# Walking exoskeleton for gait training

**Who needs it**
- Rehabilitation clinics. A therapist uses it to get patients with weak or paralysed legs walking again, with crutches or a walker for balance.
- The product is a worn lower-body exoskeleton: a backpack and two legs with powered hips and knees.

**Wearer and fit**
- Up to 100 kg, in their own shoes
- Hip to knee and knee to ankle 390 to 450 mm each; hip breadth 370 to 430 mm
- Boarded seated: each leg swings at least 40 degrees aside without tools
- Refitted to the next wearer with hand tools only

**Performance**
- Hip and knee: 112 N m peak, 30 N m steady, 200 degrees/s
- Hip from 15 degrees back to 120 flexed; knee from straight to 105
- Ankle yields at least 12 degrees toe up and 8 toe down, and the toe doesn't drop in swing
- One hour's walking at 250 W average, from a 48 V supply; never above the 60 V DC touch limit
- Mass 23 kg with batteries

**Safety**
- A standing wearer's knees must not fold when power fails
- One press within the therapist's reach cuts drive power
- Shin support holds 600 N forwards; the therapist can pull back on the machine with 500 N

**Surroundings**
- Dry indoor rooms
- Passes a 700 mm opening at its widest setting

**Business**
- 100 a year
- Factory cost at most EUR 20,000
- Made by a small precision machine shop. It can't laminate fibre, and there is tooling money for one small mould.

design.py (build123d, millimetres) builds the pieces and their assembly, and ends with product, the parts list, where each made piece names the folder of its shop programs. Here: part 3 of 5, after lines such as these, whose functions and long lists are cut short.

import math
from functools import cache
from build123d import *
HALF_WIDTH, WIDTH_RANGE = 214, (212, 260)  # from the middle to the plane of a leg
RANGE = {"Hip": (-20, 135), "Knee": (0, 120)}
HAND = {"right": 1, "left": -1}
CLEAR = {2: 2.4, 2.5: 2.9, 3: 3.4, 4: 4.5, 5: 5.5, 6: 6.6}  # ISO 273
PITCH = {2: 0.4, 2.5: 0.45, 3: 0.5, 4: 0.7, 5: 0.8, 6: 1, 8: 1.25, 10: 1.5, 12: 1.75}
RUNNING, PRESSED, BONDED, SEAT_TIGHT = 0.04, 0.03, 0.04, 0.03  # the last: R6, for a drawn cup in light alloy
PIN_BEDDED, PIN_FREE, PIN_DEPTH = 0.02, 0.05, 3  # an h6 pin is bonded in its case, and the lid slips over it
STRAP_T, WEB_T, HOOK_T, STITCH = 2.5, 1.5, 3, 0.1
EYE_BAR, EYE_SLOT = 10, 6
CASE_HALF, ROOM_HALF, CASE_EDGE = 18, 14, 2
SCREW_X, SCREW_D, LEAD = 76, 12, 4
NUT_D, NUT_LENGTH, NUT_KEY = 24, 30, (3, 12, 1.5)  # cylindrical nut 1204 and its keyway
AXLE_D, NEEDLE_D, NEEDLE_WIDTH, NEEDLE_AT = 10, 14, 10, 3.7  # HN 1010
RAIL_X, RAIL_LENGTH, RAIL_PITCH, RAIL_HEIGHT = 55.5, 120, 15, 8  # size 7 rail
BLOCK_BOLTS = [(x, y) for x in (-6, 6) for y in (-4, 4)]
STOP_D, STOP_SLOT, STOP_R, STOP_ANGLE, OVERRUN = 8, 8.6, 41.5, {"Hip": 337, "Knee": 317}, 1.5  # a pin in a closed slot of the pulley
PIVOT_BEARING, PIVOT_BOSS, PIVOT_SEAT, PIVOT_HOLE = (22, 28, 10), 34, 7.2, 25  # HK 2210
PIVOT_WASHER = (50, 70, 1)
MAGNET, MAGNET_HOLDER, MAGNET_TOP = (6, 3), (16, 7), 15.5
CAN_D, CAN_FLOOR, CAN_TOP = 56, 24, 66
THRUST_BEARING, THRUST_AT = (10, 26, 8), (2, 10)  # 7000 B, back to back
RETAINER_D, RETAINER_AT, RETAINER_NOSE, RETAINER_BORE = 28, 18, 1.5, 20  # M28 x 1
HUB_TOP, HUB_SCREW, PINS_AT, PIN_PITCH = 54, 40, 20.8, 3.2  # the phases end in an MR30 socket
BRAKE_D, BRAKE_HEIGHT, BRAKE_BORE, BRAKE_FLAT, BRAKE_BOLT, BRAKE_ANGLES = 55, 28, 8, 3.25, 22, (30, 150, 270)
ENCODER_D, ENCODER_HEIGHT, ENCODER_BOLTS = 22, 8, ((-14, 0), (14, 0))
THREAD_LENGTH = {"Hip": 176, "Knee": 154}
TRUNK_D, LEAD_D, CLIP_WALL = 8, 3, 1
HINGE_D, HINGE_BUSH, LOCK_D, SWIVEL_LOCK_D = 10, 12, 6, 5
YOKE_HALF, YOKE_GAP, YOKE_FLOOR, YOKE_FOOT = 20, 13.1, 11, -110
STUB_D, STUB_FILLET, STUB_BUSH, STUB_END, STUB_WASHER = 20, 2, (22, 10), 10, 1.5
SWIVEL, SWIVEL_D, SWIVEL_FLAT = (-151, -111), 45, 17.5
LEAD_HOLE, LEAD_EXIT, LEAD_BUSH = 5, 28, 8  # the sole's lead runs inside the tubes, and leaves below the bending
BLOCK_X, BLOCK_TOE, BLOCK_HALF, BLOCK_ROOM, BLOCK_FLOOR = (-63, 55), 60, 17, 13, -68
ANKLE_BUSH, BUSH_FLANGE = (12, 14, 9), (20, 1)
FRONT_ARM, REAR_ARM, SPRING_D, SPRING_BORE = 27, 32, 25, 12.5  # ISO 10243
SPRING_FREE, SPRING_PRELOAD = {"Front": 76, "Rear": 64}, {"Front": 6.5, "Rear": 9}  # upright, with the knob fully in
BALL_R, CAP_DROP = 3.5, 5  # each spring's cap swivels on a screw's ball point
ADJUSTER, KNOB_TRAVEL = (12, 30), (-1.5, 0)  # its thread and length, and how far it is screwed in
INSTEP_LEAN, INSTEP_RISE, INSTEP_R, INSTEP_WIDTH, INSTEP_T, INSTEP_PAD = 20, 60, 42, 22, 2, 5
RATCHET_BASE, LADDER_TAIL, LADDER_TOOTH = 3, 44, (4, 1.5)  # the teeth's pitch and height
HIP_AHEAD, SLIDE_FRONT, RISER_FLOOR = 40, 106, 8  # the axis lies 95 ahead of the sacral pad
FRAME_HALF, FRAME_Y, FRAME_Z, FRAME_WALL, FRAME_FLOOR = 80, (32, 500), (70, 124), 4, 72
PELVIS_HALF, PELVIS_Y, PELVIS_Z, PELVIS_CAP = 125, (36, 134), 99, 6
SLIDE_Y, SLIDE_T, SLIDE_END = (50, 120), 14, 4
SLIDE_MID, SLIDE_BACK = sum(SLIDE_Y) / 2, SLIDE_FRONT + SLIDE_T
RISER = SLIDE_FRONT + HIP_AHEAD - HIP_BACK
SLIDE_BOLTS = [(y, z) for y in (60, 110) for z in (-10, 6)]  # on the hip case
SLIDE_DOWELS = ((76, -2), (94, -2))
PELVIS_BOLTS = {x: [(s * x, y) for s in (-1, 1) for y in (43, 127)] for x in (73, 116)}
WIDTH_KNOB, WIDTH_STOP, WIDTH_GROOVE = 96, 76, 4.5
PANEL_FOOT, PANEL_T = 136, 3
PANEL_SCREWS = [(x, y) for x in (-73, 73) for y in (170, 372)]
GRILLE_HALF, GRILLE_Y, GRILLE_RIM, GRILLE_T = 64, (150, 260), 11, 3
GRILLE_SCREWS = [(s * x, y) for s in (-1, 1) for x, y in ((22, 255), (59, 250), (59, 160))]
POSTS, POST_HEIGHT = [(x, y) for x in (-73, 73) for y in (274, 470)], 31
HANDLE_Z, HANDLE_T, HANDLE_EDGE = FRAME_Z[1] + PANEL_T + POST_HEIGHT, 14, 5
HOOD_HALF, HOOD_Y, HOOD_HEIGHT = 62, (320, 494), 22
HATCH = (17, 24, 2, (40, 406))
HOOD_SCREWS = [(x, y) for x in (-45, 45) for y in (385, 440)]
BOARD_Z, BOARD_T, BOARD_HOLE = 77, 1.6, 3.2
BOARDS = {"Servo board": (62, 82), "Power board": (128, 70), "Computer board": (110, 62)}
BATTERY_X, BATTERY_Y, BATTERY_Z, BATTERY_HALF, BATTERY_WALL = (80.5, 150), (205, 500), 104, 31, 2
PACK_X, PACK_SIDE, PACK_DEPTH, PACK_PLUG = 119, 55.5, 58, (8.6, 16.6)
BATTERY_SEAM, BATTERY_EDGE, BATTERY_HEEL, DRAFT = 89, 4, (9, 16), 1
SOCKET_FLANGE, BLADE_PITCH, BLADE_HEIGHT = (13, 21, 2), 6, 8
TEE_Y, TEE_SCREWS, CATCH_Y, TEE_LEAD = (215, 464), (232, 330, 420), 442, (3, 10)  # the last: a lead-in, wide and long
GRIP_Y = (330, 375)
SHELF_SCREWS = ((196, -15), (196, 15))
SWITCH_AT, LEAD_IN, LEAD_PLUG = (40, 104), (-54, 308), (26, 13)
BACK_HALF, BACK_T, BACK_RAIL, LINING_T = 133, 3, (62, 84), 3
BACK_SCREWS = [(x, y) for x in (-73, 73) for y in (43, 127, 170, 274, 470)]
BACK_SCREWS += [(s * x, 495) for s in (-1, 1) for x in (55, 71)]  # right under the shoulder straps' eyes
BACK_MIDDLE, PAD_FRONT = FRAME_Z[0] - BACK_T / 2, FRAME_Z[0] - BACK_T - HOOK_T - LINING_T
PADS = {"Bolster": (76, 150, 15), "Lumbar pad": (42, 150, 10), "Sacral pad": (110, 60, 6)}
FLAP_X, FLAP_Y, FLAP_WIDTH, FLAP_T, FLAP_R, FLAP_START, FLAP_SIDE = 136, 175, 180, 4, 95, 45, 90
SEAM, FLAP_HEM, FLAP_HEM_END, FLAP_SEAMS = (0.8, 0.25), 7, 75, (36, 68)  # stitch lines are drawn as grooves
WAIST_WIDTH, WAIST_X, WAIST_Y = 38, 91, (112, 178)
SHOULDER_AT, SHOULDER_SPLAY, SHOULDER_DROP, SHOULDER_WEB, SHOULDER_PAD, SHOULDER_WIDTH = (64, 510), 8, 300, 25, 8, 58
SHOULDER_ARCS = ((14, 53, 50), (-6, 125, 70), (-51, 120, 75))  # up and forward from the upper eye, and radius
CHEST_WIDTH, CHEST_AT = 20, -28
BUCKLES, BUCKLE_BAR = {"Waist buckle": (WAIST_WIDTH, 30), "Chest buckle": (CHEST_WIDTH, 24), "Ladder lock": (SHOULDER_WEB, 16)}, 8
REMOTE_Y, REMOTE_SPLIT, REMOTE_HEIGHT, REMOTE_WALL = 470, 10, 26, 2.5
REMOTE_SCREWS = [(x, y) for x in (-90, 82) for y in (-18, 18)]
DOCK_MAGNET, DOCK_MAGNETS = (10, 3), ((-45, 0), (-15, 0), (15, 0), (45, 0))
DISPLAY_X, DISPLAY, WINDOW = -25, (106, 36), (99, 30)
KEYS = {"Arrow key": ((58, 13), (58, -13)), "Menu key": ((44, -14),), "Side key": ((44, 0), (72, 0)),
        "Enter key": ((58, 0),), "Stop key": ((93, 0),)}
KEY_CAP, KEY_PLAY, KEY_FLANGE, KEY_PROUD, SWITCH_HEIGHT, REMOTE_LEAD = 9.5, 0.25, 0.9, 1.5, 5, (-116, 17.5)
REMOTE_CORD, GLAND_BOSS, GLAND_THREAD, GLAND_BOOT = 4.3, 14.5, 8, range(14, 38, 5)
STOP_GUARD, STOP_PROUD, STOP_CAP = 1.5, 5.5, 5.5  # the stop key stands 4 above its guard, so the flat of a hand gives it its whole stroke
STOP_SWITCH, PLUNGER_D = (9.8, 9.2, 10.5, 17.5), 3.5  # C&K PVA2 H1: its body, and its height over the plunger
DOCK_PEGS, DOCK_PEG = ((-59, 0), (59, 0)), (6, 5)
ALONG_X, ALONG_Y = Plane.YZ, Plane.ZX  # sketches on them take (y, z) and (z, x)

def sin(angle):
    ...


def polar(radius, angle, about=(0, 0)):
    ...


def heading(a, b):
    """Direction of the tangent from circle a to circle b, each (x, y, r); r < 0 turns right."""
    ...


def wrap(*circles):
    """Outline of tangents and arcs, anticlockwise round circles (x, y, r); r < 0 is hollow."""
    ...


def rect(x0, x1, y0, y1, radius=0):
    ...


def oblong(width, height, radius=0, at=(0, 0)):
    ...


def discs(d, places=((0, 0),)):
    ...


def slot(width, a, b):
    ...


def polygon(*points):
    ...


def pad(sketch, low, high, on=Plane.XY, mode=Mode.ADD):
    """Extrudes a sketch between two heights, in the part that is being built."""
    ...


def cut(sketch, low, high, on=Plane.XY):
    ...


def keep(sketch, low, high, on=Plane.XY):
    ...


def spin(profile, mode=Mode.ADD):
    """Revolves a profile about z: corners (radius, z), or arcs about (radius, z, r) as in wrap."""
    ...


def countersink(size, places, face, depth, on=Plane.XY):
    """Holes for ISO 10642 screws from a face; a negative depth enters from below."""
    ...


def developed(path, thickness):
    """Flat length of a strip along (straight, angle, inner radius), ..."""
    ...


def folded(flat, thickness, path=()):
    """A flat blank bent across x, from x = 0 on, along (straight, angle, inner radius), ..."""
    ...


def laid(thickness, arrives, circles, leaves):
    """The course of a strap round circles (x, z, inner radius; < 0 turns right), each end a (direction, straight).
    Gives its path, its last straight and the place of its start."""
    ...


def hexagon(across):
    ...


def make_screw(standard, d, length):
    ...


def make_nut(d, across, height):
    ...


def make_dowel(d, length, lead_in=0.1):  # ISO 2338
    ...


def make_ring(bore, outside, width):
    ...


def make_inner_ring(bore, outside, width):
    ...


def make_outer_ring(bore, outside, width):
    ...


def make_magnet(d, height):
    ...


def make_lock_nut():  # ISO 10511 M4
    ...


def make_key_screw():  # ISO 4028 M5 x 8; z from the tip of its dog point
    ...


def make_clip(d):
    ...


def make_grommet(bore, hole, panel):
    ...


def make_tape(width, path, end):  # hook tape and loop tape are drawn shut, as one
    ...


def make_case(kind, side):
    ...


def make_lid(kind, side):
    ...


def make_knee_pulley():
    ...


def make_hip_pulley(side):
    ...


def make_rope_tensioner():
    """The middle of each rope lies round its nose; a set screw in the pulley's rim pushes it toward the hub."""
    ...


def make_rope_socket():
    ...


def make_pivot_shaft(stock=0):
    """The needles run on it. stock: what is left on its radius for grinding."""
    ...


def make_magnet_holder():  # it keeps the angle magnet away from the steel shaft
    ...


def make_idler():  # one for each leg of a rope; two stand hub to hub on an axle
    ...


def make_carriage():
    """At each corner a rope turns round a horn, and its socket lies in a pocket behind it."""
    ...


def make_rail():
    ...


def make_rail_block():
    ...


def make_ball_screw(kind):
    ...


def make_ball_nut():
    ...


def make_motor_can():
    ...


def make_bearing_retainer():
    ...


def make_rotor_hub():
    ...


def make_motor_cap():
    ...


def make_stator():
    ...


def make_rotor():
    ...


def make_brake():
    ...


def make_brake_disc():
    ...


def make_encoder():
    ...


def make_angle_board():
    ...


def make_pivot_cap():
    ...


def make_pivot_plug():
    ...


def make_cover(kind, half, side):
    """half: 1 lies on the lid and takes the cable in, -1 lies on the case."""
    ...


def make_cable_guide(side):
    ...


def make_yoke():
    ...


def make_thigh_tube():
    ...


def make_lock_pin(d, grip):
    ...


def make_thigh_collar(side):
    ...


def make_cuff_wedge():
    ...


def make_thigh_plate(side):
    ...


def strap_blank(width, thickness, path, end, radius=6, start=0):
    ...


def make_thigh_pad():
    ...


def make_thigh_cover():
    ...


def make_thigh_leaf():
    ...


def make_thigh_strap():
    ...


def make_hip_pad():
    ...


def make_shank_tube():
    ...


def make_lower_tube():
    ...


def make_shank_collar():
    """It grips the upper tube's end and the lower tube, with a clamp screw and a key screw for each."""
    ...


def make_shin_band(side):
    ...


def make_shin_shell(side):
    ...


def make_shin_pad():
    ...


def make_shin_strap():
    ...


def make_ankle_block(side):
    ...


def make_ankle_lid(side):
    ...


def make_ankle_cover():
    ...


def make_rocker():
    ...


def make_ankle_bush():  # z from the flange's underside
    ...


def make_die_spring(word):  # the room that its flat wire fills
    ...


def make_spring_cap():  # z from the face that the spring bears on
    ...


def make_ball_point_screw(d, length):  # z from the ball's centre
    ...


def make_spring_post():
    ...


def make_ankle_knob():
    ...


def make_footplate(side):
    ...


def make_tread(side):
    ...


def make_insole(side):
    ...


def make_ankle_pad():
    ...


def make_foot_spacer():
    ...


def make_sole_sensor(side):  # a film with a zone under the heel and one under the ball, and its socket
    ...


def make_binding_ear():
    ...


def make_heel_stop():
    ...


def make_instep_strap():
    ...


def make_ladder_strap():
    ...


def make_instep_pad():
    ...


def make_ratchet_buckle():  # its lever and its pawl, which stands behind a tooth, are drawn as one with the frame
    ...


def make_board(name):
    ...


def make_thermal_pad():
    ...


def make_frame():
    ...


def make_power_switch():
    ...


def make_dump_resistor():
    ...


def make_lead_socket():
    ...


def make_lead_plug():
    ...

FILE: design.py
def make_pelvis_guide():
    with BuildPart() as guide:
        pad(rect(-PELVIS_HALF, PELVIS_HALF, *PELVIS_Y, 7), PELVIS_Z, SLIDE_BACK + 0.1)
        cut(rect(-HALF_WIDTH, HALF_WIDTH, SLIDE_Y[0] - 0.05, SLIDE_Y[1] + 0.05), SLIDE_FRONT, SLIDE_BACK + 1)
        for x in (-78, 0, 78):
            cut(oblong(66, 48, 10, (x, SLIDE_MID)), PELVIS_Z, SLIDE_FRONT)
        cut(discs(CLEAR[5], PELVIS_BOLTS[73]) + discs(5, PELVIS_BOLTS[116]), PELVIS_Z, SLIDE_BACK + 1)
    return guide.part


def pelvis_cap_blank():
    holes = discs(CLEAR[5], PELVIS_BOLTS[73] + PELVIS_BOLTS[116]) + oblong(130, 40, 10, (0, SLIDE_MID))
    return rect(-PELVIS_HALF, PELVIS_HALF, *PELVIS_Y, 7) - holes, PELVIS_CAP


def make_pelvis_cap():
    with BuildPart() as cap:
        pad(pelvis_cap_blank()[0], 0, PELVIS_CAP)
        cut(discs(6, [(s * x, SLIDE_MID) for s in (-1, 1) for x in (WIDTH_KNOB, WIDTH_STOP)]), 0, PELVIS_CAP)
    return cap.part


def make_hip_slide():
    """A hollow riser carries the hip drive. The clamp knob and a fixed stop screw stand in the groove on its back."""
    def on_case(places):
        return [(HALF_WIDTH - z, y - SLIDE_MID) for y, z in places]
    half, inner, outer = (SLIDE_Y[1] - SLIDE_Y[0]) / 2, HALF_WIDTH - CASE_HALF, HALF_WIDTH + CASE_HALF
    ends = [(x + HALF_WIDTH - width, 0) for x, width in zip((WIDTH_KNOB, WIDTH_STOP), WIDTH_RANGE)]
    with BuildPart() as slide:
        pad(rect(SLIDE_END, outer, -half, half, 4), 0, SLIDE_T)
        pad(rect(inner, outer, -half, half, 4), -RISER, 0)
        cut(rect(inner + 6, outer - 2.5, 4 - half, half - 4, 5.5), RISER_FLOOR - RISER, SLIDE_T)
        cut(slot(6, *ends), SLIDE_T - WIDTH_GROOVE, SLIDE_T)
        for y in (-18, 18):
            cut(rect(SLIDE_END + 8, inner - 8, y - 12.5, y + 12.5, 8.5), 0, SLIDE_T / 2)
        cut(discs(CLEAR[6], on_case(SLIDE_BOLTS)) + discs(6, on_case(SLIDE_DOWELS)), -RISER, 0)
    return slide.part


def make_width_knob():  # DIN 6336, with an M6 x 12 stud
    with BuildPart() as knob:
        spin([(0, -12), (2.4, -12), (3, -11.4), (3, 0), (7, 0), (7, 10), (0, 10)])
        pad(discs(32) - discs(10, [polar(18, 360 * k / 7 + 90) for k in range(7)]), 10, 20)
    return knob.part


def grille_outline(inset=0):
    return rect(inset - GRILLE_HALF, GRILLE_HALF - inset, GRILLE_Y[0] + inset, GRILLE_Y[1] - inset, 4)


def make_vent_grille():
    with BuildPart() as grille:
        pad(grille_outline(), 0, GRILLE_T)
        chamfer(grille.edges().group_by(Axis.Z)[-1], 1)
        with BuildSketch():
            with Locations((0, sum(GRILLE_Y) / 2)), GridLocations(7, 0, 15, 1):
                SlotOverall(GRILLE_Y[1] - GRILLE_Y[0] - 2 * GRILLE_RIM, 4, rotation=90)
        extrude(amount=GRILLE_T, mode=Mode.SUBTRACT)
        cut(discs(CLEAR[3], GRILLE_SCREWS), 0, GRILLE_T)
    return grille.part


def rear_panel_blank():
    with BuildSketch() as flat:
        add(rect(-FRAME_HALF, FRAME_HALF, PANEL_FOOT, FRAME_Y[1], 8))
        add(discs(CLEAR[4], PANEL_SCREWS) + discs(CLEAR[6], POSTS) + discs(8.4, [LEAD_IN]), mode=Mode.SUBTRACT)
        add(rect(-39, 39, HOOD_Y[0] + 14, HOOD_Y[1] - 12, 8), mode=Mode.SUBTRACT)
        add(grille_outline(GRILLE_RIM), mode=Mode.SUBTRACT)
    return flat.sketch, PANEL_T


def make_rear_panel():
    with BuildPart() as panel:
        pad(rear_panel_blank()[0], 0, PANEL_T)
        cut(discs(3, HOOD_SCREWS + GRILLE_SCREWS), 0, PANEL_T)
    return panel.part


def hood_form(wall):
    def outline(inset):
        return rect(inset - HOOD_HALF, HOOD_HALF - inset, HOOD_Y[0] + inset, HOOD_Y[1] - inset, 26 - inset)
    with BuildPart() as form:
        pad(outline(wall), 0, HOOD_HEIGHT - wall)
        chamfer(form.edges().group_by(Axis.Z)[-1], 11 - 0.6 * wall)
    return form.part


def make_electronics_cover():
    with BuildPart() as hood:
        add(hood_form(0))
        add(hood_form(2.5), mode=Mode.SUBTRACT)
        pad(discs(10, HOOD_SCREWS), 0, HOOD_HEIGHT - 1)
        cut(discs(CLEAR[3], HOOD_SCREWS), 0, 3)
        cut(discs(6.5, HOOD_SCREWS), 3, HOOD_HEIGHT)
        cut(discs(50, [(0, 398)]) + slot(9, (-24, 355), (24, 355)), HOOD_HEIGHT - 0.8, HOOD_HEIGHT)  # badge recesses
        cut(oblong(*HATCH) - oblong(HATCH[0] - 2, HATCH[1] - 2, 1, HATCH[3]), HOOD_HEIGHT - 0.8, HOOD_HEIGHT)  # the seam of a hatch
        for x in (22, 27.5, 33, 38.5):  # for the beeper and the lamp
            cut(slot(2.5, (x, 445), (x, 468)), HOOD_HEIGHT - 3, HOOD_HEIGHT)
    return hood.part


def handle_outline():
    (_, low), (_, high) = POSTS[:2]
    outer = wrap((-70, low + 4, 20), (0, low - 400, -388), (70, low + 4, 20), (-6, 372, 100), (70, high - 6, 18),
                 (-70, high - 6, 18), (6, 372, 100))
    inner = wrap((-56, low + 22, 14), (0, low - 400, -410), (56, low + 22, 14), (-6, 372, 80), (56, high - 24, 13),
                 (-56, high - 24, 13), (6, 372, 80))
    return outer - inner


def make_handle():
    with BuildPart() as handle:
        pad(handle_outline(), 0, HANDLE_T)
        fillet(handle.edges().filter_by(Plane.XY), HANDLE_EDGE)
        cut(discs(CLEAR[6], POSTS), 0, HANDLE_T)
        cut(discs(11, POSTS), HANDLE_T - 6, HANDLE_T)
        cut(discs(DOCK_MAGNET[0] + 0.1, [(x, y + REMOTE_Y) for x, y in DOCK_MAGNETS]), HANDLE_T - DOCK_MAGNET[1], HANDLE_T)
        cut(discs(DOCK_PEG[0] + 0.4, [(x, y + REMOTE_Y) for x, y in DOCK_PEGS]), HANDLE_T - DOCK_PEG[1] - 1, HANDLE_T)
    return handle.part


def make_handle_post():
    return make_ring(CLEAR[6], 14, POST_HEIGHT)


# ---------------------------------------------------------------- batteries (z from their middle)

def tee_section(gap=0):
    return rect(-5 - gap, 5 + gap, FRAME_HALF, FRAME_HALF + 4) + rect(-9 - gap, 9 + gap, FRAME_HALF + 3 - gap, FRAME_HALF + 6 + gap)


def make_battery_rail():
    (wide, long), top, face = TEE_LEAD, TEE_Y[1], FRAME_HALF + 6
    with BuildPart() as rail:
        pad(tee_section(), *TEE_Y, ALONG_Y)
        keep(polygon((0, -9), (top - long, -9), (top, wide - 9), (top, 9 - wide), (top - long, 9), (0, 9)), 0, face, ALONG_X)
        cut(polygon((face, top - long), (face, top), (face - 1.5, top)), -10, 10)
        cut(rect(CATCH_Y - 4, CATCH_Y + 4, -10, 10), FRAME_HALF + 5, FRAME_HALF + 6, ALONG_X)
        countersink(4, [(y, 0) for y in TEE_SCREWS], FRAME_HALF + 6, 6, ALONG_X)
    return rail.part


def battery_mouth(inset=0, radius=0):
    return rect(BATTERY_Y[0] + inset, BATTERY_Y[1] - inset, inset - BATTERY_HALF, BATTERY_HALF - inset, radius)


def battery_form(wall):
    """The shell's outside, or with a wall the room in it. The mould opens along x."""
    outer, foot, (run, rise) = BATTERY_X[1], BATTERY_Y[0], BATTERY_HEEL
    back = wall * math.hypot(run, rise) / rise
    with BuildPart() as form:
        extrude(ALONG_X.offset(BATTERY_SEAM) * battery_mouth(wall), amount=outer - wall - BATTERY_SEAM, taper=DRAFT)
        cut(polygon((outer - run - back, foot), (outer + run, foot), (outer + run - back, foot + 2 * rise)), -BATTERY_HALF, BATTERY_HALF)
        fillet(form.edges().filter_by(lambda edge: edge.center().X > BATTERY_SEAM + 1), BATTERY_EDGE - wall)
    return form.part


def make_battery_shell():
    end, half = PACK_X + PACK_PLUG[1] / 2 + 0.2, PACK_PLUG[0] / 2 + 0.1
    mouth = half + (end - BATTERY_SEAM) * sin(DRAFT)
    with BuildPart() as shell:
        add(battery_form(0))
        add(battery_form(BATTERY_WALL), mode=Mode.SUBTRACT)
        cut(polygon((-mouth, BATTERY_SEAM), (mouth, BATTERY_SEAM), (half, end), (-half, end)),
            BATTERY_Y[0] - 1, BATTERY_Y[0] + 2 * BATTERY_WALL, ALONG_Y)  # for the pack's plug
    return shell.part


def make_battery_base():
    """It closes the shell, runs on the rail, and has a detent with a 30 degree ramp that drops into the rail's notch."""
    floor, (foot, top), (wide, long) = FRAME_HALF + 6.25, BATTERY_Y, TEE_LEAD
    with BuildPart() as base:
        pad(battery_mouth(0, BATTERY_EDGE), BATTERY_X[0], BATTERY_SEAM, ALONG_X)
        rim = battery_mouth(BATTERY_WALL + 0.15, BATTERY_EDGE - BATTERY_WALL)
        pad(rim - rect(foot + 12, top - 4, -40, 40) - rect(foot, foot + 12, -6, 6), BATTERY_SEAM, BATTERY_SEAM + 2, ALONG_X)
        cut(tee_section(0.25), foot, TEE_Y[1] + 2, ALONG_Y)
        for half, x in ((5.25, FRAME_HALF), (9.25, floor - 3.5)):  # the slot's mouth flares
            cut(polygon((foot, -half - wide), (foot + long, -half), (foot + long, half), (foot, half + wide)), x, floor, ALONG_X)
        cut(polygon((floor - 4.7, foot), (floor + 1, foot), (floor, foot + long), (floor - 3.5, foot + long)), -9.25, 9.25)
        for s in (-1, 1):
            cut(rect(foot + long, top - 4, 20 * s - 8, 20 * s + 8, 3), BATTERY_X[0], floor, ALONG_X)
            cut(rect(0, floor - 1, *GRIP_Y, 2), 20 * s, BATTERY_HALF * s)  # a finger lifts the pack here
        cut(rect(CATCH_Y - 13.5, CATCH_Y + 6, -7, 7) - rect(CATCH_Y - 15, CATCH_Y + 5, -6, 6), floor, BATTERY_SEAM, ALONG_X)
        pad(polygon((floor, CATCH_Y - 3), (floor, CATCH_Y + 4), (floor - 1.05, CATCH_Y + 2.2), (floor - 1.05, CATCH_Y + 1)), -6, 6)
    return base.part


def blades():
    return oblong(5, 1, at=(0, PACK_X - BLADE_PITCH / 2)) + oblong(5, 1, at=(0, PACK_X + BLADE_PITCH / 2))


def make_cell_pack():  # 13 cells 26650 and their protection board in a sleeve, with a plug below
    foot, top, half = BATTERY_Y[0] + BATTERY_HEEL[1], BATTERY_Y[1] - 4, PACK_PLUG[0] / 2
    with BuildPart() as pack:
        pad(rect(-PACK_SIDE / 2, PACK_SIDE / 2, BATTERY_SEAM, BATTERY_SEAM + PACK_DEPTH, 13), foot, top, ALONG_Y)
        cut(discs(24, [(0, BATTERY_SEAM - 7)]), foot, top, ALONG_Y)  # between two rows of cells
        pad(rect(-half, half, BATTERY_SEAM, PACK_X + PACK_PLUG[1] / 2), BATTERY_Y[0], foot, ALONG_Y)
        cut(blades(), BATTERY_Y[0], BATTERY_Y[0] + BLADE_HEIGHT + 1, ALONG_Y)
    return pack.part


def make_battery_shelf():
    top, tip = BATTERY_Y[0], BATTERY_X[1] - BATTERY_HEEL[0]
    with BuildPart() as shelf:
        pad(wrap((FRAME_HALF, top - 28, 0), (tip - 22, top - 18, 10), (tip, top, 0), (FRAME_HALF, top, 0)), -28, 28)
        cut(rect(FRAME_HALF, PACK_X + 9, top - 25, top - 6), -8.5, 8.5)
        cut(oblong(*PACK_PLUG, at=(0, PACK_X)), top - 6, top, ALONG_Y)
        cut(oblong(SOCKET_FLANGE[0] + 0.5, SOCKET_FLANGE[1] + 0.5, at=(0, PACK_X)), top - SOCKET_FLANGE[2], top, ALONG_Y)
        cut(discs(CLEAR[4], SHELF_SCREWS), FRAME_HALF, tip, ALONG_X)
        cut(discs(8.5, SHELF_SCREWS), FRAME_HALF + 6, tip, ALONG_X)
    return shelf.part


def make_battery_socket():
    with BuildPart() as socket:
        pad(oblong(8.5, 16.5, at=(0, PACK_X)), BATTERY_Y[0] - 7, BATTERY_Y[0], ALONG_Y)
        pad(oblong(*SOCKET_FLANGE[:2], at=(0, PACK_X)), BATTERY_Y[0] - SOCKET_FLANGE[2], BATTERY_Y[0], ALONG_Y)
        pad(blades(), BATTERY_Y[0], BATTERY_Y[0] + BLADE_HEIGHT, ALONG_Y)
    return socket.part


# ---------------------------------------------------------------- hand controller

def remote_outline(inset=0):
    circles = (-93, -16, 14), (-5, -900, -872), (78, 0, 31), (-5, 900, -872), (-93, 16, 14)
    return wrap(*((x, y, r - inset) for x, y, r in circles))


def key_places():
    return [place for places in KEYS.values() for place in places]


@cache
def remote_shell():
    with BuildPart() as room:
        pad(remote_outline(REMOTE_WALL), 4, REMOTE_HEIGHT - REMOTE_WALL)
        fillet(room.edges().filter_by(Plane.XY), 3)
        cut(discs(8, REMOTE_SCREWS), 0, REMOTE_SPLIT)
        cut(discs(7, REMOTE_SCREWS), REMOTE_SPLIT + BOARD_T, REMOTE_HEIGHT)
    with BuildPart() as shell:
        pad(remote_outline(), 0, REMOTE_HEIGHT)
        fillet(shell.edges().filter_by(Plane.XY), 5)
        add(room.part, mode=Mode.SUBTRACT)
    return shell.part


def make_controller_back():
    with BuildPart() as back:
        add(remote_shell())
        keep(oblong(300, 100), 0, REMOTE_SPLIT)
        cut(discs(3.2, REMOTE_SCREWS), 0, REMOTE_SPLIT)
        cut(discs(6, REMOTE_SCREWS), 0, 5)
        cut(discs(DOCK_MAGNET[0] + 0.1, DOCK_MAGNETS), 0, DOCK_MAGNET[1])
        pad(discs(DOCK_PEG[0], DOCK_PEGS), -DOCK_PEG[1], 0)
        chamfer(back.edges().group_by(Axis.Z)[0], 2)
    return back.part


def make_controller_front():
    (stop,) = KEYS["Stop key"]
    with BuildPart() as front:
        add(remote_shell())
        keep(oblong(300, 100), REMOTE_SPLIT, REMOTE_HEIGHT)
        guard, dish = (Pos(*stop, REMOTE_HEIGHT) * slot(width, (0, -6), (0, 6)) for width in (21, 12))
        extrude(guard, amount=STOP_GUARD)
        extrude(dish, amount=STOP_GUARD, taper=-30, mode=Mode.SUBTRACT)
        cut(oblong(WINDOW[0] + 5, WINDOW[1] + 5, 5, (DISPLAY_X, 0)), REMOTE_HEIGHT - 1, REMOTE_HEIGHT)  # the bezel
        end, lead = REMOTE_LEAD[0], [(0, REMOTE_LEAD[1])]
        pad(discs(GLAND_BOSS, lead), end, end + 12, ALONG_X)
        cut(discs(GLAND_THREAD - PITCH[GLAND_THREAD], lead), end, end + 14, ALONG_X)  # printed at the core size, and tapped
        keys = [seat * key_outline(name, KEY_PLAY) for name in KEYS for seat in key_seats(name)]
        cut(oblong(*WINDOW, 3, (DISPLAY_X, 0)) + keys, REMOTE_HEIGHT - 4, REMOTE_HEIGHT)
        cut(discs(2.3, REMOTE_SCREWS), REMOTE_SPLIT, REMOTE_HEIGHT - 5)
    return front.part


def make_cable_gland():  # its cap is drawn screwed down on the lead, as one with the body
    r, bore = GLAND_THREAD / 2, REMOTE_CORD / 2
    with BuildPart() as gland:
        spin([(r - 1.2, -8), (r, -8), (r, 0), (5.5, 0), (5.5, 10), (4, 12), (3.2, GLAND_BOOT.stop), (bore + 0.3, GLAND_BOOT.stop),
              (bore + 0.3, 11), (bore, 10), (bore, 2), (r - 1.2, 0)])
        pad(hexagon(12) - discs(GLAND_THREAD), 0, 3)
        for k, z in enumerate(GLAND_BOOT):
            pad(discs(11.5 - 0.5 * k) - discs(6), z, z + 2.5)
    return gland.part


def make_keypad_board():
    with BuildPart() as board:
        pad(keypad_outline() - discs(BOARD_HOLE, REMOTE_SCREWS), 0, BOARD_T)
    return board.part


def keypad_outline():
    return polygon((-98, -23), (90, -23), (101, -10), (101, 10), (90, 23), (-98, 23))


def make_display():
    with BuildPart() as display:
        pad(oblong(*DISPLAY, 1), 0, REMOTE_HEIGHT - REMOTE_WALL - REMOTE_SPLIT - BOARD_T - 0.3)
    return display.part


def make_key_switch(length, width, body, height):
    with BuildPart() as switch:
        pad(oblong(length, width), 0, body)
        pad(discs(PLUNGER_D), 0, height)
    return switch.part


def key_outline(name, grow=0):
    """x points away from the middle of the keypad."""
    corners = {"Arrow key": ((-2.6, -3.2, 2), (1, -3.2, 2), (3.8, 0, 2), (1, 3.2, 2), (-2.6, 3.2, 2)),
               "Side key": ((-2.6, -3.6, 2), (0, 0, 5.3), (-2.6, 3.6, 2)),
               "Enter key": [(*polar(3.6, angle), 2) for angle in range(30, 360, 60)]}.get(name)
    return wrap(*((x, y, r + grow) for x, y, r in corners)) if corners else discs(KEY_CAP + 2 * grow)


def key_seats(name):
    ((x0, y0),) = KEYS["Enter key"]
    return [Pos(x, y) * Rot(0, 0, math.degrees(math.atan2(y - y0, x - x0))) for x, y in KEYS[name]]


def make_stop_key():
    """A cap on the switch's plunger; it has 3.9 of room for the switch's 3.5 of stroke."""
    top = REMOTE_HEIGHT + STOP_PROUD
    with BuildPart() as key:
        pad(key_outline("Stop key"), top - STOP_CAP, top)
        fillet(key.edges().group_by(Axis.Z)[-1], 1.5)
        cut(discs(PLUNGER_D + 0.1), top - STOP_CAP, REMOTE_SPLIT + BOARD_T + STOP_SWITCH[3])
    return key.part


def make_key(name):
    foot, roof = REMOTE_SPLIT + BOARD_T + SWITCH_HEIGHT, REMOTE_HEIGHT - REMOTE_WALL - 0.1
    with BuildPart() as key:
        pad(key_outline(name), roof, REMOTE_HEIGHT + KEY_PROUD)
        fillet(key.edges().group_by(Axis.Z)[-1], 1.5)
        pad(key_outline(name, KEY_FLANGE), roof - 1.2, roof)
        pad(discs(5), foot, roof)
    return key.part


# ---------------------------------------------------------------- body harness

def shoulder_line():
    """On the back plate: x runs up through both eyes of the right shoulder strap, from the upper one."""
    return Pos(*SHOULDER_AT) * Rot(0, 0, 90 + SHOULDER_SPLAY)


def both_sides(sketch):
    return sketch + sketch.mirror(Plane.YZ)


def back_plate_blank():
    """Two rails on the frame's screws, with a bar for the eye of each belt and shoulder strap."""
    def ear(along, across):
        return (*tuple((shoulder_line() * Pos(along, across)).position)[:2], 4)
    (inner, outer), bar, half = BACK_RAIL, EYE_BAR - 4, SHOULDER_WEB / 2 + 8
    right = ((outer - 8, 42, 8), (outer + 8, 70, -8), (WAIST_X + bar, 88, 4), (WAIST_X + EYE_BAR + 4, 195, -4),
             ear(-SHOULDER_DROP - 9, -half), ear(bar - SHOULDER_DROP, -half), (outer + 8, 230, -8), (outer + 8, 478, -8),
             ear(bar, -half), ear(bar, half), (28, 508, -8))
    with BuildSketch() as flat:
        add(wrap(*right, *((-x, y, r) for x, y, r in reversed(right))))
        add(rect(-inner, inner, 50, 484, 12) + discs(CLEAR[5], BACK_SCREWS), mode=Mode.SUBTRACT)
        for y in WAIST_Y:
            add(both_sides(oblong(EYE_SLOT, WAIST_WIDTH + 2, 1, (WAIST_X - EYE_SLOT / 2, y))), mode=Mode.SUBTRACT)
        for along in (0, -SHOULDER_DROP):
            add(both_sides(shoulder_line() * oblong(EYE_SLOT, SHOULDER_WEB + 2, 1, (along - EYE_SLOT / 2, 0))), mode=Mode.SUBTRACT)
    return flat.sketch, BACK_T


def make_back_plate():
    return folded(*back_plate_blank())


def back_lining_blank():
    right = (40, 14, 24), (78, 18, -12), (BACK_HALF - 30, 70, 30), (BACK_HALF - 60, 300, 60), (80, 485, 30)
    notches = both_sides(rect(BACK_RAIL[1], BACK_HALF + 9, 226, 252, 4))  # for the shoulder webbing
    return wrap(*right, *((-x, y, r) for x, y, r in reversed(right))) - notches - discs(12, BACK_SCREWS), LINING_T


def make_back_lining():
    return folded(*back_lining_blank())


def pad_blank(name):
    width, height, thickness = PADS[name]
    return oblong(width, height, min(22, width / 3)), thickness


def make_pad(name):
    return folded(*pad_blank(name))


def flap_outline(path, end, thickness=FLAP_T, inset=0):
    front, tip, half = developed(path[:1], thickness), developed(path, thickness) + end - 18, FLAP_WIDTH / 2
    lower = (15, 15 - half, 15), (front + 4, 20 - half, 20), (front + 50, 2 - half, -20), (tip, 40 - half, 18)
    return wrap(*((x, y, r - inset) for x, y, r in lower), *((x, -y, r - inset) for x, y, r in reversed(lower)))


def flap_course(name):
    """The inner flap's tongue lies under the other, so that the two still meet when the belts are let out."""
    side, tongue = (FLAP_SIDE, -90, FLAP_R), (2 * (FLAP_X - FLAP_R - FLAP_T), -90, FLAP_R - FLAP_T)
    return ([side, tongue], 50) if name == "Inner flap" else ([side], 72)


def make_flap(name):
    """One seam runs along its bound edge, and two across its root."""
    (path, end), (width, depth) = flap_course(name), SEAM
    rim, field = (flap_outline(path, end, 2 * FLAP_T, FLAP_HEM + s * width / 2) for s in (-1, 1))
    seams = rim - (field - [oblong(width, FLAP_WIDTH, at=(x, 0)) for x in FLAP_SEAMS])
    with BuildPart() as flap:
        add(folded(flap_outline(path, end), FLAP_T, path))
        for low, high in ((-FLAP_WIDTH, 0), (0, FLAP_WIDTH)):
            half = seams & rect(0, developed(path[:1], FLAP_T) + FLAP_HEM_END, low, high)
            add(Pos(0, 0, FLAP_T - depth) * folded(half, 2 * depth, [(FLAP_SIDE, -90, FLAP_R + FLAP_T - depth)]), mode=Mode.SUBTRACT)
    return flap.part


def eye(x):
    """The two turns of a strap round a bar of the back plate that begins at x."""
    return (x + EYE_BAR, 0, -BACK_T / 2), (x, 0, -BACK_T / 2)

def waist_course():
    """Outward and forward from its eye: along the flap, round the buckle's bar and back.
    The belts are drawn in to a girth of 820, and their tails let out to 1200."""
    r, corner = FLAP_R + FLAP_T, FLAP_X - WAIST_X
    hip = corner - r, BACK_MIDDLE - FLAP_START + FLAP_SIDE + FLAP_T
    bar = BUCKLES["Waist buckle"][1] - BUCKLE_BAR - WAIST_X, hip[1] + r + 2 * WEB_T
    circles = [(2 * EYE_BAR, -WEB_T - STITCH, WEB_T), *eye(0), (corner - 4, BACK_T / 2 + WEB_T + 4, 4), (*hip, r),
               (*bar, -WEB_T), (*hip, -r - WEB_T - STITCH)]
    return *laid(WEB_T, (180, 18), circles, (270, 50)), bar[1]


def waist_webbing_blank():
    return strap_blank(WAIST_WIDTH, WEB_T, *waist_course()[:2], 2)


def make_waist_webbing():
    return folded(*waist_webbing_blank())


def make_buckle(name):  # a side-release buckle's halves are drawn shut, as one
    """At each end the webbing turns round a bar and leaves under a lip, which grips it."""
    (width, half), layer = BUCKLES[name], 2 * WEB_T
    bar = half - BUCKLE_BAR
    with BuildPart() as buckle:
        pad(oblong(2 * half, width + 8, 3), -layer, 2 * layer)
        cut(oblong(2 * half, width) - oblong(2 * (bar - layer - 1), width), -layer, layer)
        cut(oblong(2 * half - 8, width) - oblong(2 * (bar - layer - 1), width), layer, 2 * layer)
        pad(discs(2 * WEB_T, [(0, -bar), (0, bar)]), -width / 2, width / 2, ALONG_Y)
        if "buckle" in name:
            cut(discs(16, [(0, s * (width / 2 + 8)) for s in (-1, 1)]), -layer, 2 * layer)
            cut(oblong(0.6, 60, at=(9, 0)), 2 * layer - 1, 2 * layer)
    return buckle.part


def shoulder_courses():
    """Up and forward from the upper eye: the strap over the shoulder to the ladder lock, the webbing from the lower eye
    through the lock with a tail of 170, the pad, and the lock's place."""
    def outside(x, z, r):
        return x, z, -r - WEB_T - STITCH
    nape, _, chest = SHOULDER_ARCS
    root = EYE_BAR + 8 - SHOULDER_DROP, BACK_T / 2 + WEB_T + 8, 8
    slope = heading((*root[:2], root[2] + WEB_T), (*chest[:2], -chest[2]))
    lock = polar(-30, slope, polar(chest[2] + 2 * WEB_T, slope + 90, chest))
    upper, lower = (polar(s * (BUCKLES["Ladder lock"][1] - BUCKLE_BAR), slope, lock) for s in (1, -1))
    return (laid(WEB_T, (240, 5), [outside(*nape), *eye(0), *SHOULDER_ARCS, (*upper, -WEB_T), outside(*chest)], (slope - 25, 5)),
            laid(WEB_T, (slope + 180, 25), [outside(*root), *eye(-SHOULDER_DROP), root, (*lower, WEB_T)], (slope + 180, 170)),
            laid(SHOULDER_PAD, (35, 6), [(x, z, r - SHOULDER_PAD) for x, z, r in SHOULDER_ARCS], (slope + 180, 10)),
            Pos(lock[0], 0, lock[1]) * Rot(0, -slope, 0))


def shoulder_strap_blank():
    return strap_blank(SHOULDER_WEB, WEB_T, *shoulder_courses()[0][:2], 2)


def make_shoulder_strap():
    return folded(*shoulder_strap_blank())


def shoulder_webbing_blank():
    return strap_blank(SHOULDER_WEB, WEB_T, *shoulder_courses()[1][:2], 2)


def make_shoulder_webbing():
    return folded(*shoulder_webbing_blank())


def shoulder_pad_blank():
    return strap_blank(SHOULDER_WIDTH, SHOULDER_PAD, *shoulder_courses()[2][:2], 5)


def make_shoulder_pad():
    return folded(*shoulder_pad_blank())


def chest_course():
    """From the buckle's middle: each half comes from its shoulder strap, and turns round the buckle's bar."""
    return laid(WEB_T, (180, 64), [(BUCKLES["Chest buckle"][1] - BUCKLE_BAR, 0, -WEB_T)], (0, 60))


def chest_strap_blank():
    return strap_blank(CHEST_WIDTH, WEB_T, *chest_course()[:2], 2)


def make_chest_strap():
    return folded(*chest_strap_blank())


# ---------------------------------------------------------------- list of pieces

ALLOY, HARD_ALLOY, SHEET_ALLOY = "aluminium 6061-T6", "aluminium 7075-T6", "aluminium 5052-H32"
STEEL = "alloy steel 42CrMo4"
GUNMETAL, BLACK, BRIGHT = "#5a5e6a anodised aluminium", "#1c1c1f anodised aluminium", "aluminium"
GREY_PLASTIC, BLACK_PLASTIC, CLOTH, WEBBING = "#565a63 plastic", "black plastic", "#38383a fabric", "black fabric"
PIECES, MAKERS = {}, {}


def made(name, material, finish, maker, *sizes, **words):
    PIECES[name] = {"folder": name.lower().replace(" ", "_"), "material": material, "finish": finish, **words}
    MAKERS[name] = maker, sizes


def bought(name, sold_as, maker, *sizes, **words):
    PIECES[name] = {"bought": sold_as, **words}
    MAKERS[name] = maker, sizes
    return name


def thread(male, d, start, end, pitch=None):
    return {"male": male, "d": d, "pitch": pitch or PITCH[d], "from": list(start), "to": list(end)}


def screw(standard, d, length):
    kind = {"ISO4762": "Cap", "ISO7380": "Button", "ISO10642": "Countersunk", "ISO4026": "Set", "TAPPING": "Tapping"}[standard]
    size = f"{d}x{length}" if standard == "TAPPING" else f"M{d}x{length}"
    return bought(f"{kind} screw {size}", f"{standard} {size}", make_screw, standard, d, length, finish="blackened steel")


def dowel(d, length):
    return bought(f"Dowel {d}x{length}", f"ISO2338 {d}x{length}", make_dowel, d, length)


def hard_dowel(d, length):
    return bought(f"Hardened dowel {d}x{length}", f"hardened dowel pin ISO 8734, {d} m6 x {length}", make_dowel, d, length,
                  material="bearing steel", finish="ground steel", grams=round(0.00617 * d * d * length, 1))


def tape(name, width, course):
    path, end = course[:2]
    length = round(developed(path, HOOK_T) + end)
    return bought(f"{name} tape", f"hook-and-loop tape {width} wide, {length} long", make_tape, width, path, end,
                  material="fabric", finish=WEBBING, grams=round(0.0006 * width * length, 1))


def list_made_pieces():
    for side in HAND:
        for kind in RANGE:
            made(f"{kind} case {side}", HARD_ALLOY, GUNMETAL, make_case, kind, side)
            made(f"{kind} lid {side}", HARD_ALLOY, GUNMETAL, make_lid, kind, side)
            made(f"{kind} motor cover {side}", "PA12", GREY_PLASTIC, make_cover, kind, -1, side)
            made(f"{kind} cable cover {side}", "PA12", GREY_PLASTIC, make_cover, kind, 1, side)
        made(f"Hip pulley {side}", HARD_ALLOY, BLACK, make_hip_pulley, side)
        made(f"Thigh collar {side}", HARD_ALLOY, BLACK, make_thigh_collar, side)
        made(f"Thigh plate {side}", HARD_ALLOY, BLACK, make_thigh_plate, side)
        made(f"Cable guide {side}", "PA12", GREY_PLASTIC, make_cable_guide, side)
        made(f"Shin band {side}", HARD_ALLOY, BLACK, make_shin_band, side)
        made(f"Shin shell {side}", "ABS", GREY_PLASTIC, make_shin_shell, side)
        made(f"Ankle block {side}", HARD_ALLOY, GUNMETAL, make_ankle_block, side)
        made(f"Ankle lid {side}", HARD_ALLOY, GUNMETAL, make_ankle_lid, side)
        made(f"Footplate {side}", HARD_ALLOY, BLACK, make_footplate, side)
        made(f"Tread {side}", "rubber NR", "black rubber", make_tread, side)
        made(f"Insole {side}", "rubber EPDM", "dark grey rubber", make_insole, side)
    retainer = (0, 0, RETAINER_AT + RETAINER_NOSE), (0, 0, CAN_FLOOR), 1
    made("Knee pulley", HARD_ALLOY, BLACK, make_knee_pulley)
    made("Rope tensioner", HARD_ALLOY, BLACK, make_rope_tensioner)
    made("Pivot shaft", "bearing steel 100Cr6", "ground steel", make_pivot_shaft)
    made("Magnet holder", ALLOY, BRIGHT, make_magnet_holder)
    made("Idler", HARD_ALLOY, GUNMETAL, make_idler)
    made("Nut carriage", "stainless steel 17-4PH", "stainless steel", make_carriage)  # aged to 1000 MPa yield
    made("Motor can", HARD_ALLOY, BRIGHT, make_motor_can, threads=[thread(False, RETAINER_D, *retainer)])
    made("Bearing retainer", "stainless steel 303", "stainless steel", make_bearing_retainer, threads=[thread(True, RETAINER_D, *retainer)])
    made("Rotor hub", HARD_ALLOY, BRIGHT, make_rotor_hub)
    made("Motor cap", HARD_ALLOY, BRIGHT, make_motor_cap)
    made("Pivot cap", "PA12", BLACK_PLASTIC, make_pivot_cap)
    made("Pivot plug", "PA12", BLACK_PLASTIC, make_pivot_plug)
    made("Yoke", STEEL, "blackened steel", make_yoke)  # from bar sold quenched and tempered, 1000 MPa
    made("Thigh tube", HARD_ALLOY, BLACK, make_thigh_tube)
    made("Cuff wedge", ALLOY, BLACK, make_cuff_wedge)
    made("Shank tube", HARD_ALLOY, BLACK, make_shank_tube)
    made("Lower tube", HARD_ALLOY, BLACK, make_lower_tube)
    made("Shank collar", HARD_ALLOY, BLACK, make_shank_collar)
    made("Rocker", HARD_ALLOY, BLACK, make_rocker)
    made("Spring cap", STEEL, "blackened steel", make_spring_cap)
    made("Spring post", HARD_ALLOY, BRIGHT, make_spring_post)
    made("Ankle knob", ALLOY, BRIGHT, make_ankle_knob)
    made("Ankle cover", SHEET_ALLOY, GUNMETAL, make_ankle_cover)
    made("Ankle pad", "rubber NR", "black rubber", make_ankle_pad)
    made("Foot spacer", STEEL, "blackened steel", make_foot_spacer)
    made("Binding ear", SHEET_ALLOY, BLACK, make_binding_ear)
    made("Heel stop", SHEET_ALLOY, BLACK, make_heel_stop)
    made("Instep strap", "PP", BLACK_PLASTIC, make_instep_strap)
    made("Frame", ALLOY, BLACK, make_frame)
    made("Pelvis guide", ALLOY, BLACK, make_pelvis_guide)
    made("Pelvis cap", ALLOY, BLACK, make_pelvis_cap)
    made("Hip slide", HARD_ALLOY, GUNMETAL, make_hip_slide)
    made("Rear panel", SHEET_ALLOY, BLACK, make_rear_panel)
    made("Vent grille", "PA12", BLACK_PLASTIC, make_vent_grille)
    made("Electronics cover", "PA12", BLACK_PLASTIC, make_electronics_cover)
    made("Handle", ALLOY, BLACK, make_handle)
    made("Handle post", ALLOY, BLACK, make_handle_post)
    made("Battery rail", "PA12", BLACK_PLASTIC, make_battery_rail)
    made("Battery shelf", "PA12", BLACK_PLASTIC, make_battery_shelf)
    made("Battery base", "PA12", GREY_PLASTIC, make_battery_base)
    made("Battery shell", "ABS", GREY_PLASTIC, make_battery_shell)
    made("Controller back", "PA12", BLACK_PLASTIC, make_controller_back)
    made("Controller front", "PA12", "#454548 plastic", make_controller_front,
         threads=[thread(False, GLAND_THREAD, *((REMOTE_LEAD[0] + x, 0, REMOTE_LEAD[1]) for x in (0, 12)))])
    for name, colour in zip(KEYS, ("grey", "grey", "orange", "green")):
        made(name, "resin", f"{colour} plastic", make_key, name)
    made("Stop key", "resin", "yellow plastic", make_stop_key)
    for name in BOARDS:
        made(name, "FR4", "green", make_board, name)
    made("Angle board", "FR4", "green", make_angle_board)
    made("Keypad board", "FR4", "green", make_keypad_board)
    made("Back plate", ALLOY, BLACK, make_back_plate)
    for name in PADS:
        made(name, "foam", CLOTH, make_pad, name)
    for name in ("Abdominal flap", "Inner flap"):
        made(name, "fabric", CLOTH, make_flap, name)
    for material, finish, makers in (
            ("foam", CLOTH, (make_shoulder_pad, make_hip_pad, make_thigh_pad, make_thigh_cover, make_thigh_leaf,
                             make_shin_pad)),
            ("fabric", CLOTH, (make_back_lining, make_thigh_strap, make_instep_pad)),
            ("fabric", WEBBING, (make_waist_webbing, make_shoulder_strap, make_shoulder_webbing, make_chest_strap, make_shin_strap))):
        for maker in makers:
            made(maker.__name__.removeprefix("make_").replace("_", " ").capitalize(), material, finish, maker)


def list_bought_pieces():
    steel = dict(material="bearing steel", finish="ground steel")
    nylon = dict(material="PA6", finish=BLACK_PLASTIC)
    thrust = "angular contact ball bearing 7000 B, 10 x 26 x 8, 40 degrees"
    bought("Thrust bearing inner ring", thrust, make_inner_ring, *THRUST_BEARING, grams=6, **steel)
    bought("Thrust bearing outer ring", thrust, make_outer_ring, *THRUST_BEARING, grams=13, **steel)
    for name, series, (d, outside, width), rating, grams in (
            ("Pivot bearing", "HK", PIVOT_BEARING, "C0 10.5 kN", 13),
            ("Needle bearing", "HN", (AXLE_D, NEEDLE_D, NEEDLE_WIDTH), "full complement, C0 11.1 kN", 4.6)):
        bought(name, f"drawn cup needle bearing {series} {d:02}{width}, {d} x {outside} x {width}, {rating}",
               make_ring, d + RUNNING, outside, width, grams=grams, **steel)
    bought("Rope socket", "cone socket 6 x 10, potted on the end of a 2.5 mm rope", make_rope_socket,
           material="stainless steel 420", finish="stainless steel", grams=1.6)
    bought("Pivot washer", "polymer thrust washer 50 x 70 x 1", make_ring, *PIVOT_WASHER[:2], PIVOT_WASHER[2] - RUNNING,
           material="acetal (POM)", finish="grey plastic", grams=2.6)
    for name, d, fit, under, room in (("Axle", AXLE_D, "h6", 0, ROOM_HALF), ("Stop pin", STOP_D, "h6", 0, ROOM_HALF),
                                      ("Ankle pin", ANKLE_BUSH[0], "f7", 0.03, BLOCK_ROOM)):
        length = 2 * (room + PIN_DEPTH)
        bought(name, f"hardened and ground pin {d} {fit} x {length}, 60 HRC", make_dowel, d - under, length - 0.2, 0.05,
               grams=round(0.00617 * d * d * length, 1), **steel)
    for kind, length in THREAD_LENGTH.items():
        sold_as = f"ball screw and cylindrical nut with keyway 12 x 4, thread {length} long, ends machined, C 5.5 kN, C0 11 kN"
        bought(f"{kind} ball screw", sold_as, make_ball_screw, kind, grams=round(0.78 * length + 36), **steel,
               threads=[thread(True, SCREW_D, (0, 0, THRUST_AT[0] - length), (0, 0, THRUST_AT[0]), LEAD),
                        thread(True, 10, (0, 0, HUB_TOP - 2), (0, 0, HUB_TOP + 7), 1)])
        bought(f"{kind} ball nut", sold_as, make_ball_nut, grams=70, **steel,
               threads=[thread(False, SCREW_D, (0, -NUT_LENGTH / 2, 0), (0, NUT_LENGTH / 2, 0), LEAD)])
    rail = "profile rail and carriage miniature 7, standard, 120 long, 0.98 kN"
    bought("Rail", rail, make_rail, grams=26, **steel)
    bought("Rail block", rail, make_rail_block, grams=10, **steel,
           threads=[thread(False, 2, (x, y, RAIL_HEIGHT), (x, y, RAIL_HEIGHT - 2.5)) for x, y in BLOCK_BOLTS])
    bought("Key screw", "dog point set screw ISO 4028, M5 x 8, 45H", make_key_screw, material=STEEL, finish="blackened steel",
           grams=0.8, threads=[thread(True, 5, (0, 0, 3), (0, 0, 8))])
    bought("Thin nut", "ISO4035 M8x1", make_nut, 8, 13, 4)
    bought("Rotor nut", "ISO4035 M10x1", make_nut, 10, 16, 5)
    motor = "frameless torque motor 50 x 25, bore 26, 48 V 5 A, 0.75 N m, 2.35 N m peak, 2200 rpm, with MR30 socket"
    bought("Stator", motor, make_stator, material="laminated silicon steel", finish="copper", grams=185)
    bought("Rotor", motor, make_rotor, material="steel ring with neodymium magnets", finish="nickel", grams=78)
    brake = "power-off holding brake 4.5 N m, permanent magnet, 48 V 12 W, D-bore 8, 55 x 28"  # 247 N m at the knee
    bought("Brake", brake, make_brake, material="steel", finish="zinc steel", grams=255,
           threads=[thread(False, 2.5, (x, y, BRAKE_HEIGHT), (x, y, BRAKE_HEIGHT - 6)) for x, y in ENCODER_BOLTS])
    bought("Brake disc", brake, make_brake_disc, material="steel", finish="steel", grams=45)
    encoder = "absolute encoder kit 22, bore 6, single turn, 14 bit, RS-485, 5 V"  # its offset to the magnets is stored when the drive is built
    bought("Motor encoder", encoder, make_encoder, grams=6, **nylon)
    bought("Encoder disc", encoder, make_ring, 6, 14, 4, material=ALLOY, finish=BRIGHT, grams=1.5)
    bush = dict(material="steel lined with bronze and PTFE", finish="bronze")
    bought("Hinge bush", "wrapped composite bush 10 x 12 x 12", make_ring, HINGE_D + RUNNING, HINGE_BUSH, 12, grams=3, **bush)
    bought("Swivel bush", "wrapped composite bush 20 x 22 x 10", make_ring, STUB_D, *STUB_BUSH, grams=5, **bush)
    bought("Swivel washer", "composite thrust washer 10 x 20 x 1.5", make_ring, STUB_END + 0.2, STUB_D, STUB_WASHER, grams=2.5, **bush)
    bought("Ankle bush", "flanged composite bush 12 x 14 x 9, flange 20", make_ankle_bush, grams=4, **bush)
    bought("Stub washer", "large washer ISO 7093, M5", make_ring, 5.3, 15, 1.2, material="steel", finish="zinc steel", grams=1.4)
    for name, d, grip in (("Abduction lock pin", LOCK_D, 2 * YOKE_HALF), ("Rotation lock pin", SWIVEL_LOCK_D, SWIVEL_D)):
        bought(name, f"ball lock pin {d} x {grip}, button handle, stainless", make_lock_pin, d, grip,
               material="stainless steel 420", finish="stainless steel", grams=2.5 * d)
    bought("Angle magnet", "neodymium magnet 6 x 3, magnetised across its diameter", make_magnet, *MAGNET,
           material="neodymium magnet", finish="nickel", grams=0.6)
    bought("Dock magnet", "MAGNET 10x3", make_magnet, *DOCK_MAGNET)
    bought("Lock nut", "ISO10511 M4", make_lock_nut)
    bought("Trunk clip", "nylon P-clip 8 mm, 10 wide, M4, black", make_clip, TRUNK_D, grams=1, **nylon)
    bought("Lead clip", "nylon P-clip 3 mm, 8 wide, M3, black", make_clip, LEAD_D, grams=0.4, **nylon)
    rubber = dict(material="rubber EPDM", finish="black rubber", grams=1)
    bought("Trunk grommet", "push-in rubber grommet for a 14 mm hole, 14 x 8, 4 mm panel", make_grommet, TRUNK_D, 14, FRAME_WALL, **rubber)
    bought("Lead bush", "slit rubber cable bush for a 5 mm hole, bore 2, 8 long", make_ring, 2, LEAD_HOLE + 0.2, LEAD_BUSH, **rubber | {"grams": 0.1})
    bought("Thermal pad", "self-adhesive thermal gap pad 44 x 14 x 6, 3 W/mK", make_thermal_pad,
           material="rubber", finish="light blue rubber", grams=8)
    bought("Lead socket", "panel socket M8, 5 poles", make_lead_socket, material="brass C360", finish="nickel", grams=6,
           threads=[thread(True, 8, (0, 0, 0), (0, 0, -8), 1)])
    bought("Lead plug", "angled push-on plug M8, 5 poles", make_lead_plug, grams=6, **nylon)
    for side in HAND:
        bought(f"Sole sensor {side}", f"force sensing film, heel and toe zones, 5 V, {side}", make_sole_sensor, side,
               material="PET", finish="amber plastic", grams=3)
    for word, grade, rate, lasting, grams in (("Front", "red", 99, 20, 93), ("Rear", "blue", 63, 25, 66)):  # 2.4 N m a degree
        sold_as = f"die spring ISO 10243 {grade}, {SPRING_D} x {SPRING_FREE[word]} free, {rate} N/mm, long life to {lasting}% deflection"
        bought(f"{word} ankle spring", sold_as, make_die_spring, word, material="spring steel", finish="blackened steel", grams=grams)
    for name, (d, length), locked in (("Spring adjuster", ADJUSTER, ", with a nylon locking patch"), ("Spring screw", (10, 12), "")):
        bought(name, f"ball point set screw M{d} x {length}{locked}", make_ball_point_screw, d, length, material=STEEL, finish="zinc steel",
               grams=round(0.0045 * d * d * length, 1), threads=[thread(True, d, (0, 0, d / 2 - 4), (0, 0, length - BALL_R))])
    bought("Ladder strap", "toothed ladder strap for ratchet buckles, 22 x 200", make_ladder_strap, material="TPU", finish=BLACK_PLASTIC, grams=12)
    bought("Ratchet buckle", "ratchet buckle clip for 22 mm ladder straps", make_ratchet_buckle, material=ALLOY, finish=BRIGHT, grams=22,
           threads=[thread(False, 4, (0, 0, INSTEP_T), (0, 0, INSTEP_T + RATCHET_BASE))])
    for name, (width, half) in BUCKLES.items():
        kind = "side-release buckle clip with ladder locks" if "buckle" in name else "ladder lock clip"
        bought(name, f"{kind} for {width} mm webbing", make_buckle, name, material="acetal (POM)", finish=BLACK_PLASTIC,
               grams=round(0.014 * width * half))
    bought("Width knob", "star knob 32, M6x12 stud, DIN 6336", make_width_knob, grams=14, **nylon,
           threads=[thread(True, 6, (0, 0, 0), (0, 0, -12))])
    bought("Power switch", "latching push switch M16 x 1, 60 V 1 A", make_power_switch, material="stainless steel 304",
           finish="stainless steel", grams=14, threads=[thread(True, 16, (0, 0, 0), (0, 0, -14), 1)])
    bought("Dump resistor", "aluminium-housed resistor HS50, 3.9 ohm, 50 W, with thermal fuse", make_dump_resistor, material=ALLOY,
           finish="#c8a24a anodised aluminium", grams=32)
    bought("Switch nut", "panel nut M16 x 1, 19 across flats", make_nut, 16, 19, 3, material="brass C360",
           finish="nickel", grams=3, threads=[thread(False, 16, (0, 0, 0), (0, 0, 3), 1)])
    bought("Cell pack", "lithium-ion battery 13S1P 26650, 48 V 4 Ah, 15 A, 30 A peak, with protection board, thermistor and 15 A fuse",
           make_cell_pack, material="lithium-ion cells", finish="blue plastic", grams=1180)
    bought("Battery socket", "blind-mate battery socket, 2 poles, 60 V 30 A, with leads", make_battery_socket, grams=5, **nylon)
    bought("Display", "monochrome LCD module 106 x 36, SPI, 3.3 V", make_display, material="glass", finish="#b4cba4 plastic", grams=42)
    bought("Key switch", "sealed key contact 6 x 6 x 5, 4 N, 12 V 50 mA", make_key_switch, 6, 6, 3.5, SWITCH_HEIGHT, grams=0.3, **nylon)
    bought("Stop switch", "latching key contact PVA2 H1, 9.8 x 9.2 x 17.5, two poles, normally closed, 30 V 100 mA",
           make_key_switch, *STOP_SWITCH, grams=1.5, **nylon)
    bought("Cable gland", "nylon cable gland M8 x 1.25 with bend protector, grips 3 to 5 mm", make_cable_gland, grams=2.5, **nylon,
           threads=[thread(True, GLAND_THREAD, (0, 0, 0), (0, 0, -8))])


# ---------------------------------------------------------------- fitting

PLACES, BODIES = {}, {"torso": []}
JOINS, JOINTS, STOPS, COUPLES, DRIVES, SPRINGS, ROPES, HARNESSES, TOOLS, ORDER = ([] for _ in range(10))
UP, DOWN = (0, 0, 1), (0, 0, -1)
UPRIGHT, OVER = Rot(-90, 0, 0), Rot(180, 0, 0)
TO_X, TO_Y = ALONG_X.location, ALONG_Y.location


def twin(place):
    """The place's mirror image in x = 0, for a piece that is mirrored in its own x = 0."""
    plane = Plane(place)
    origin, x, z = (Vector(-v.X, v.Y, v.Z) for v in (plane.origin, plane.x_dir, plane.z_dir))
    return Plane(origin, -x, z).location
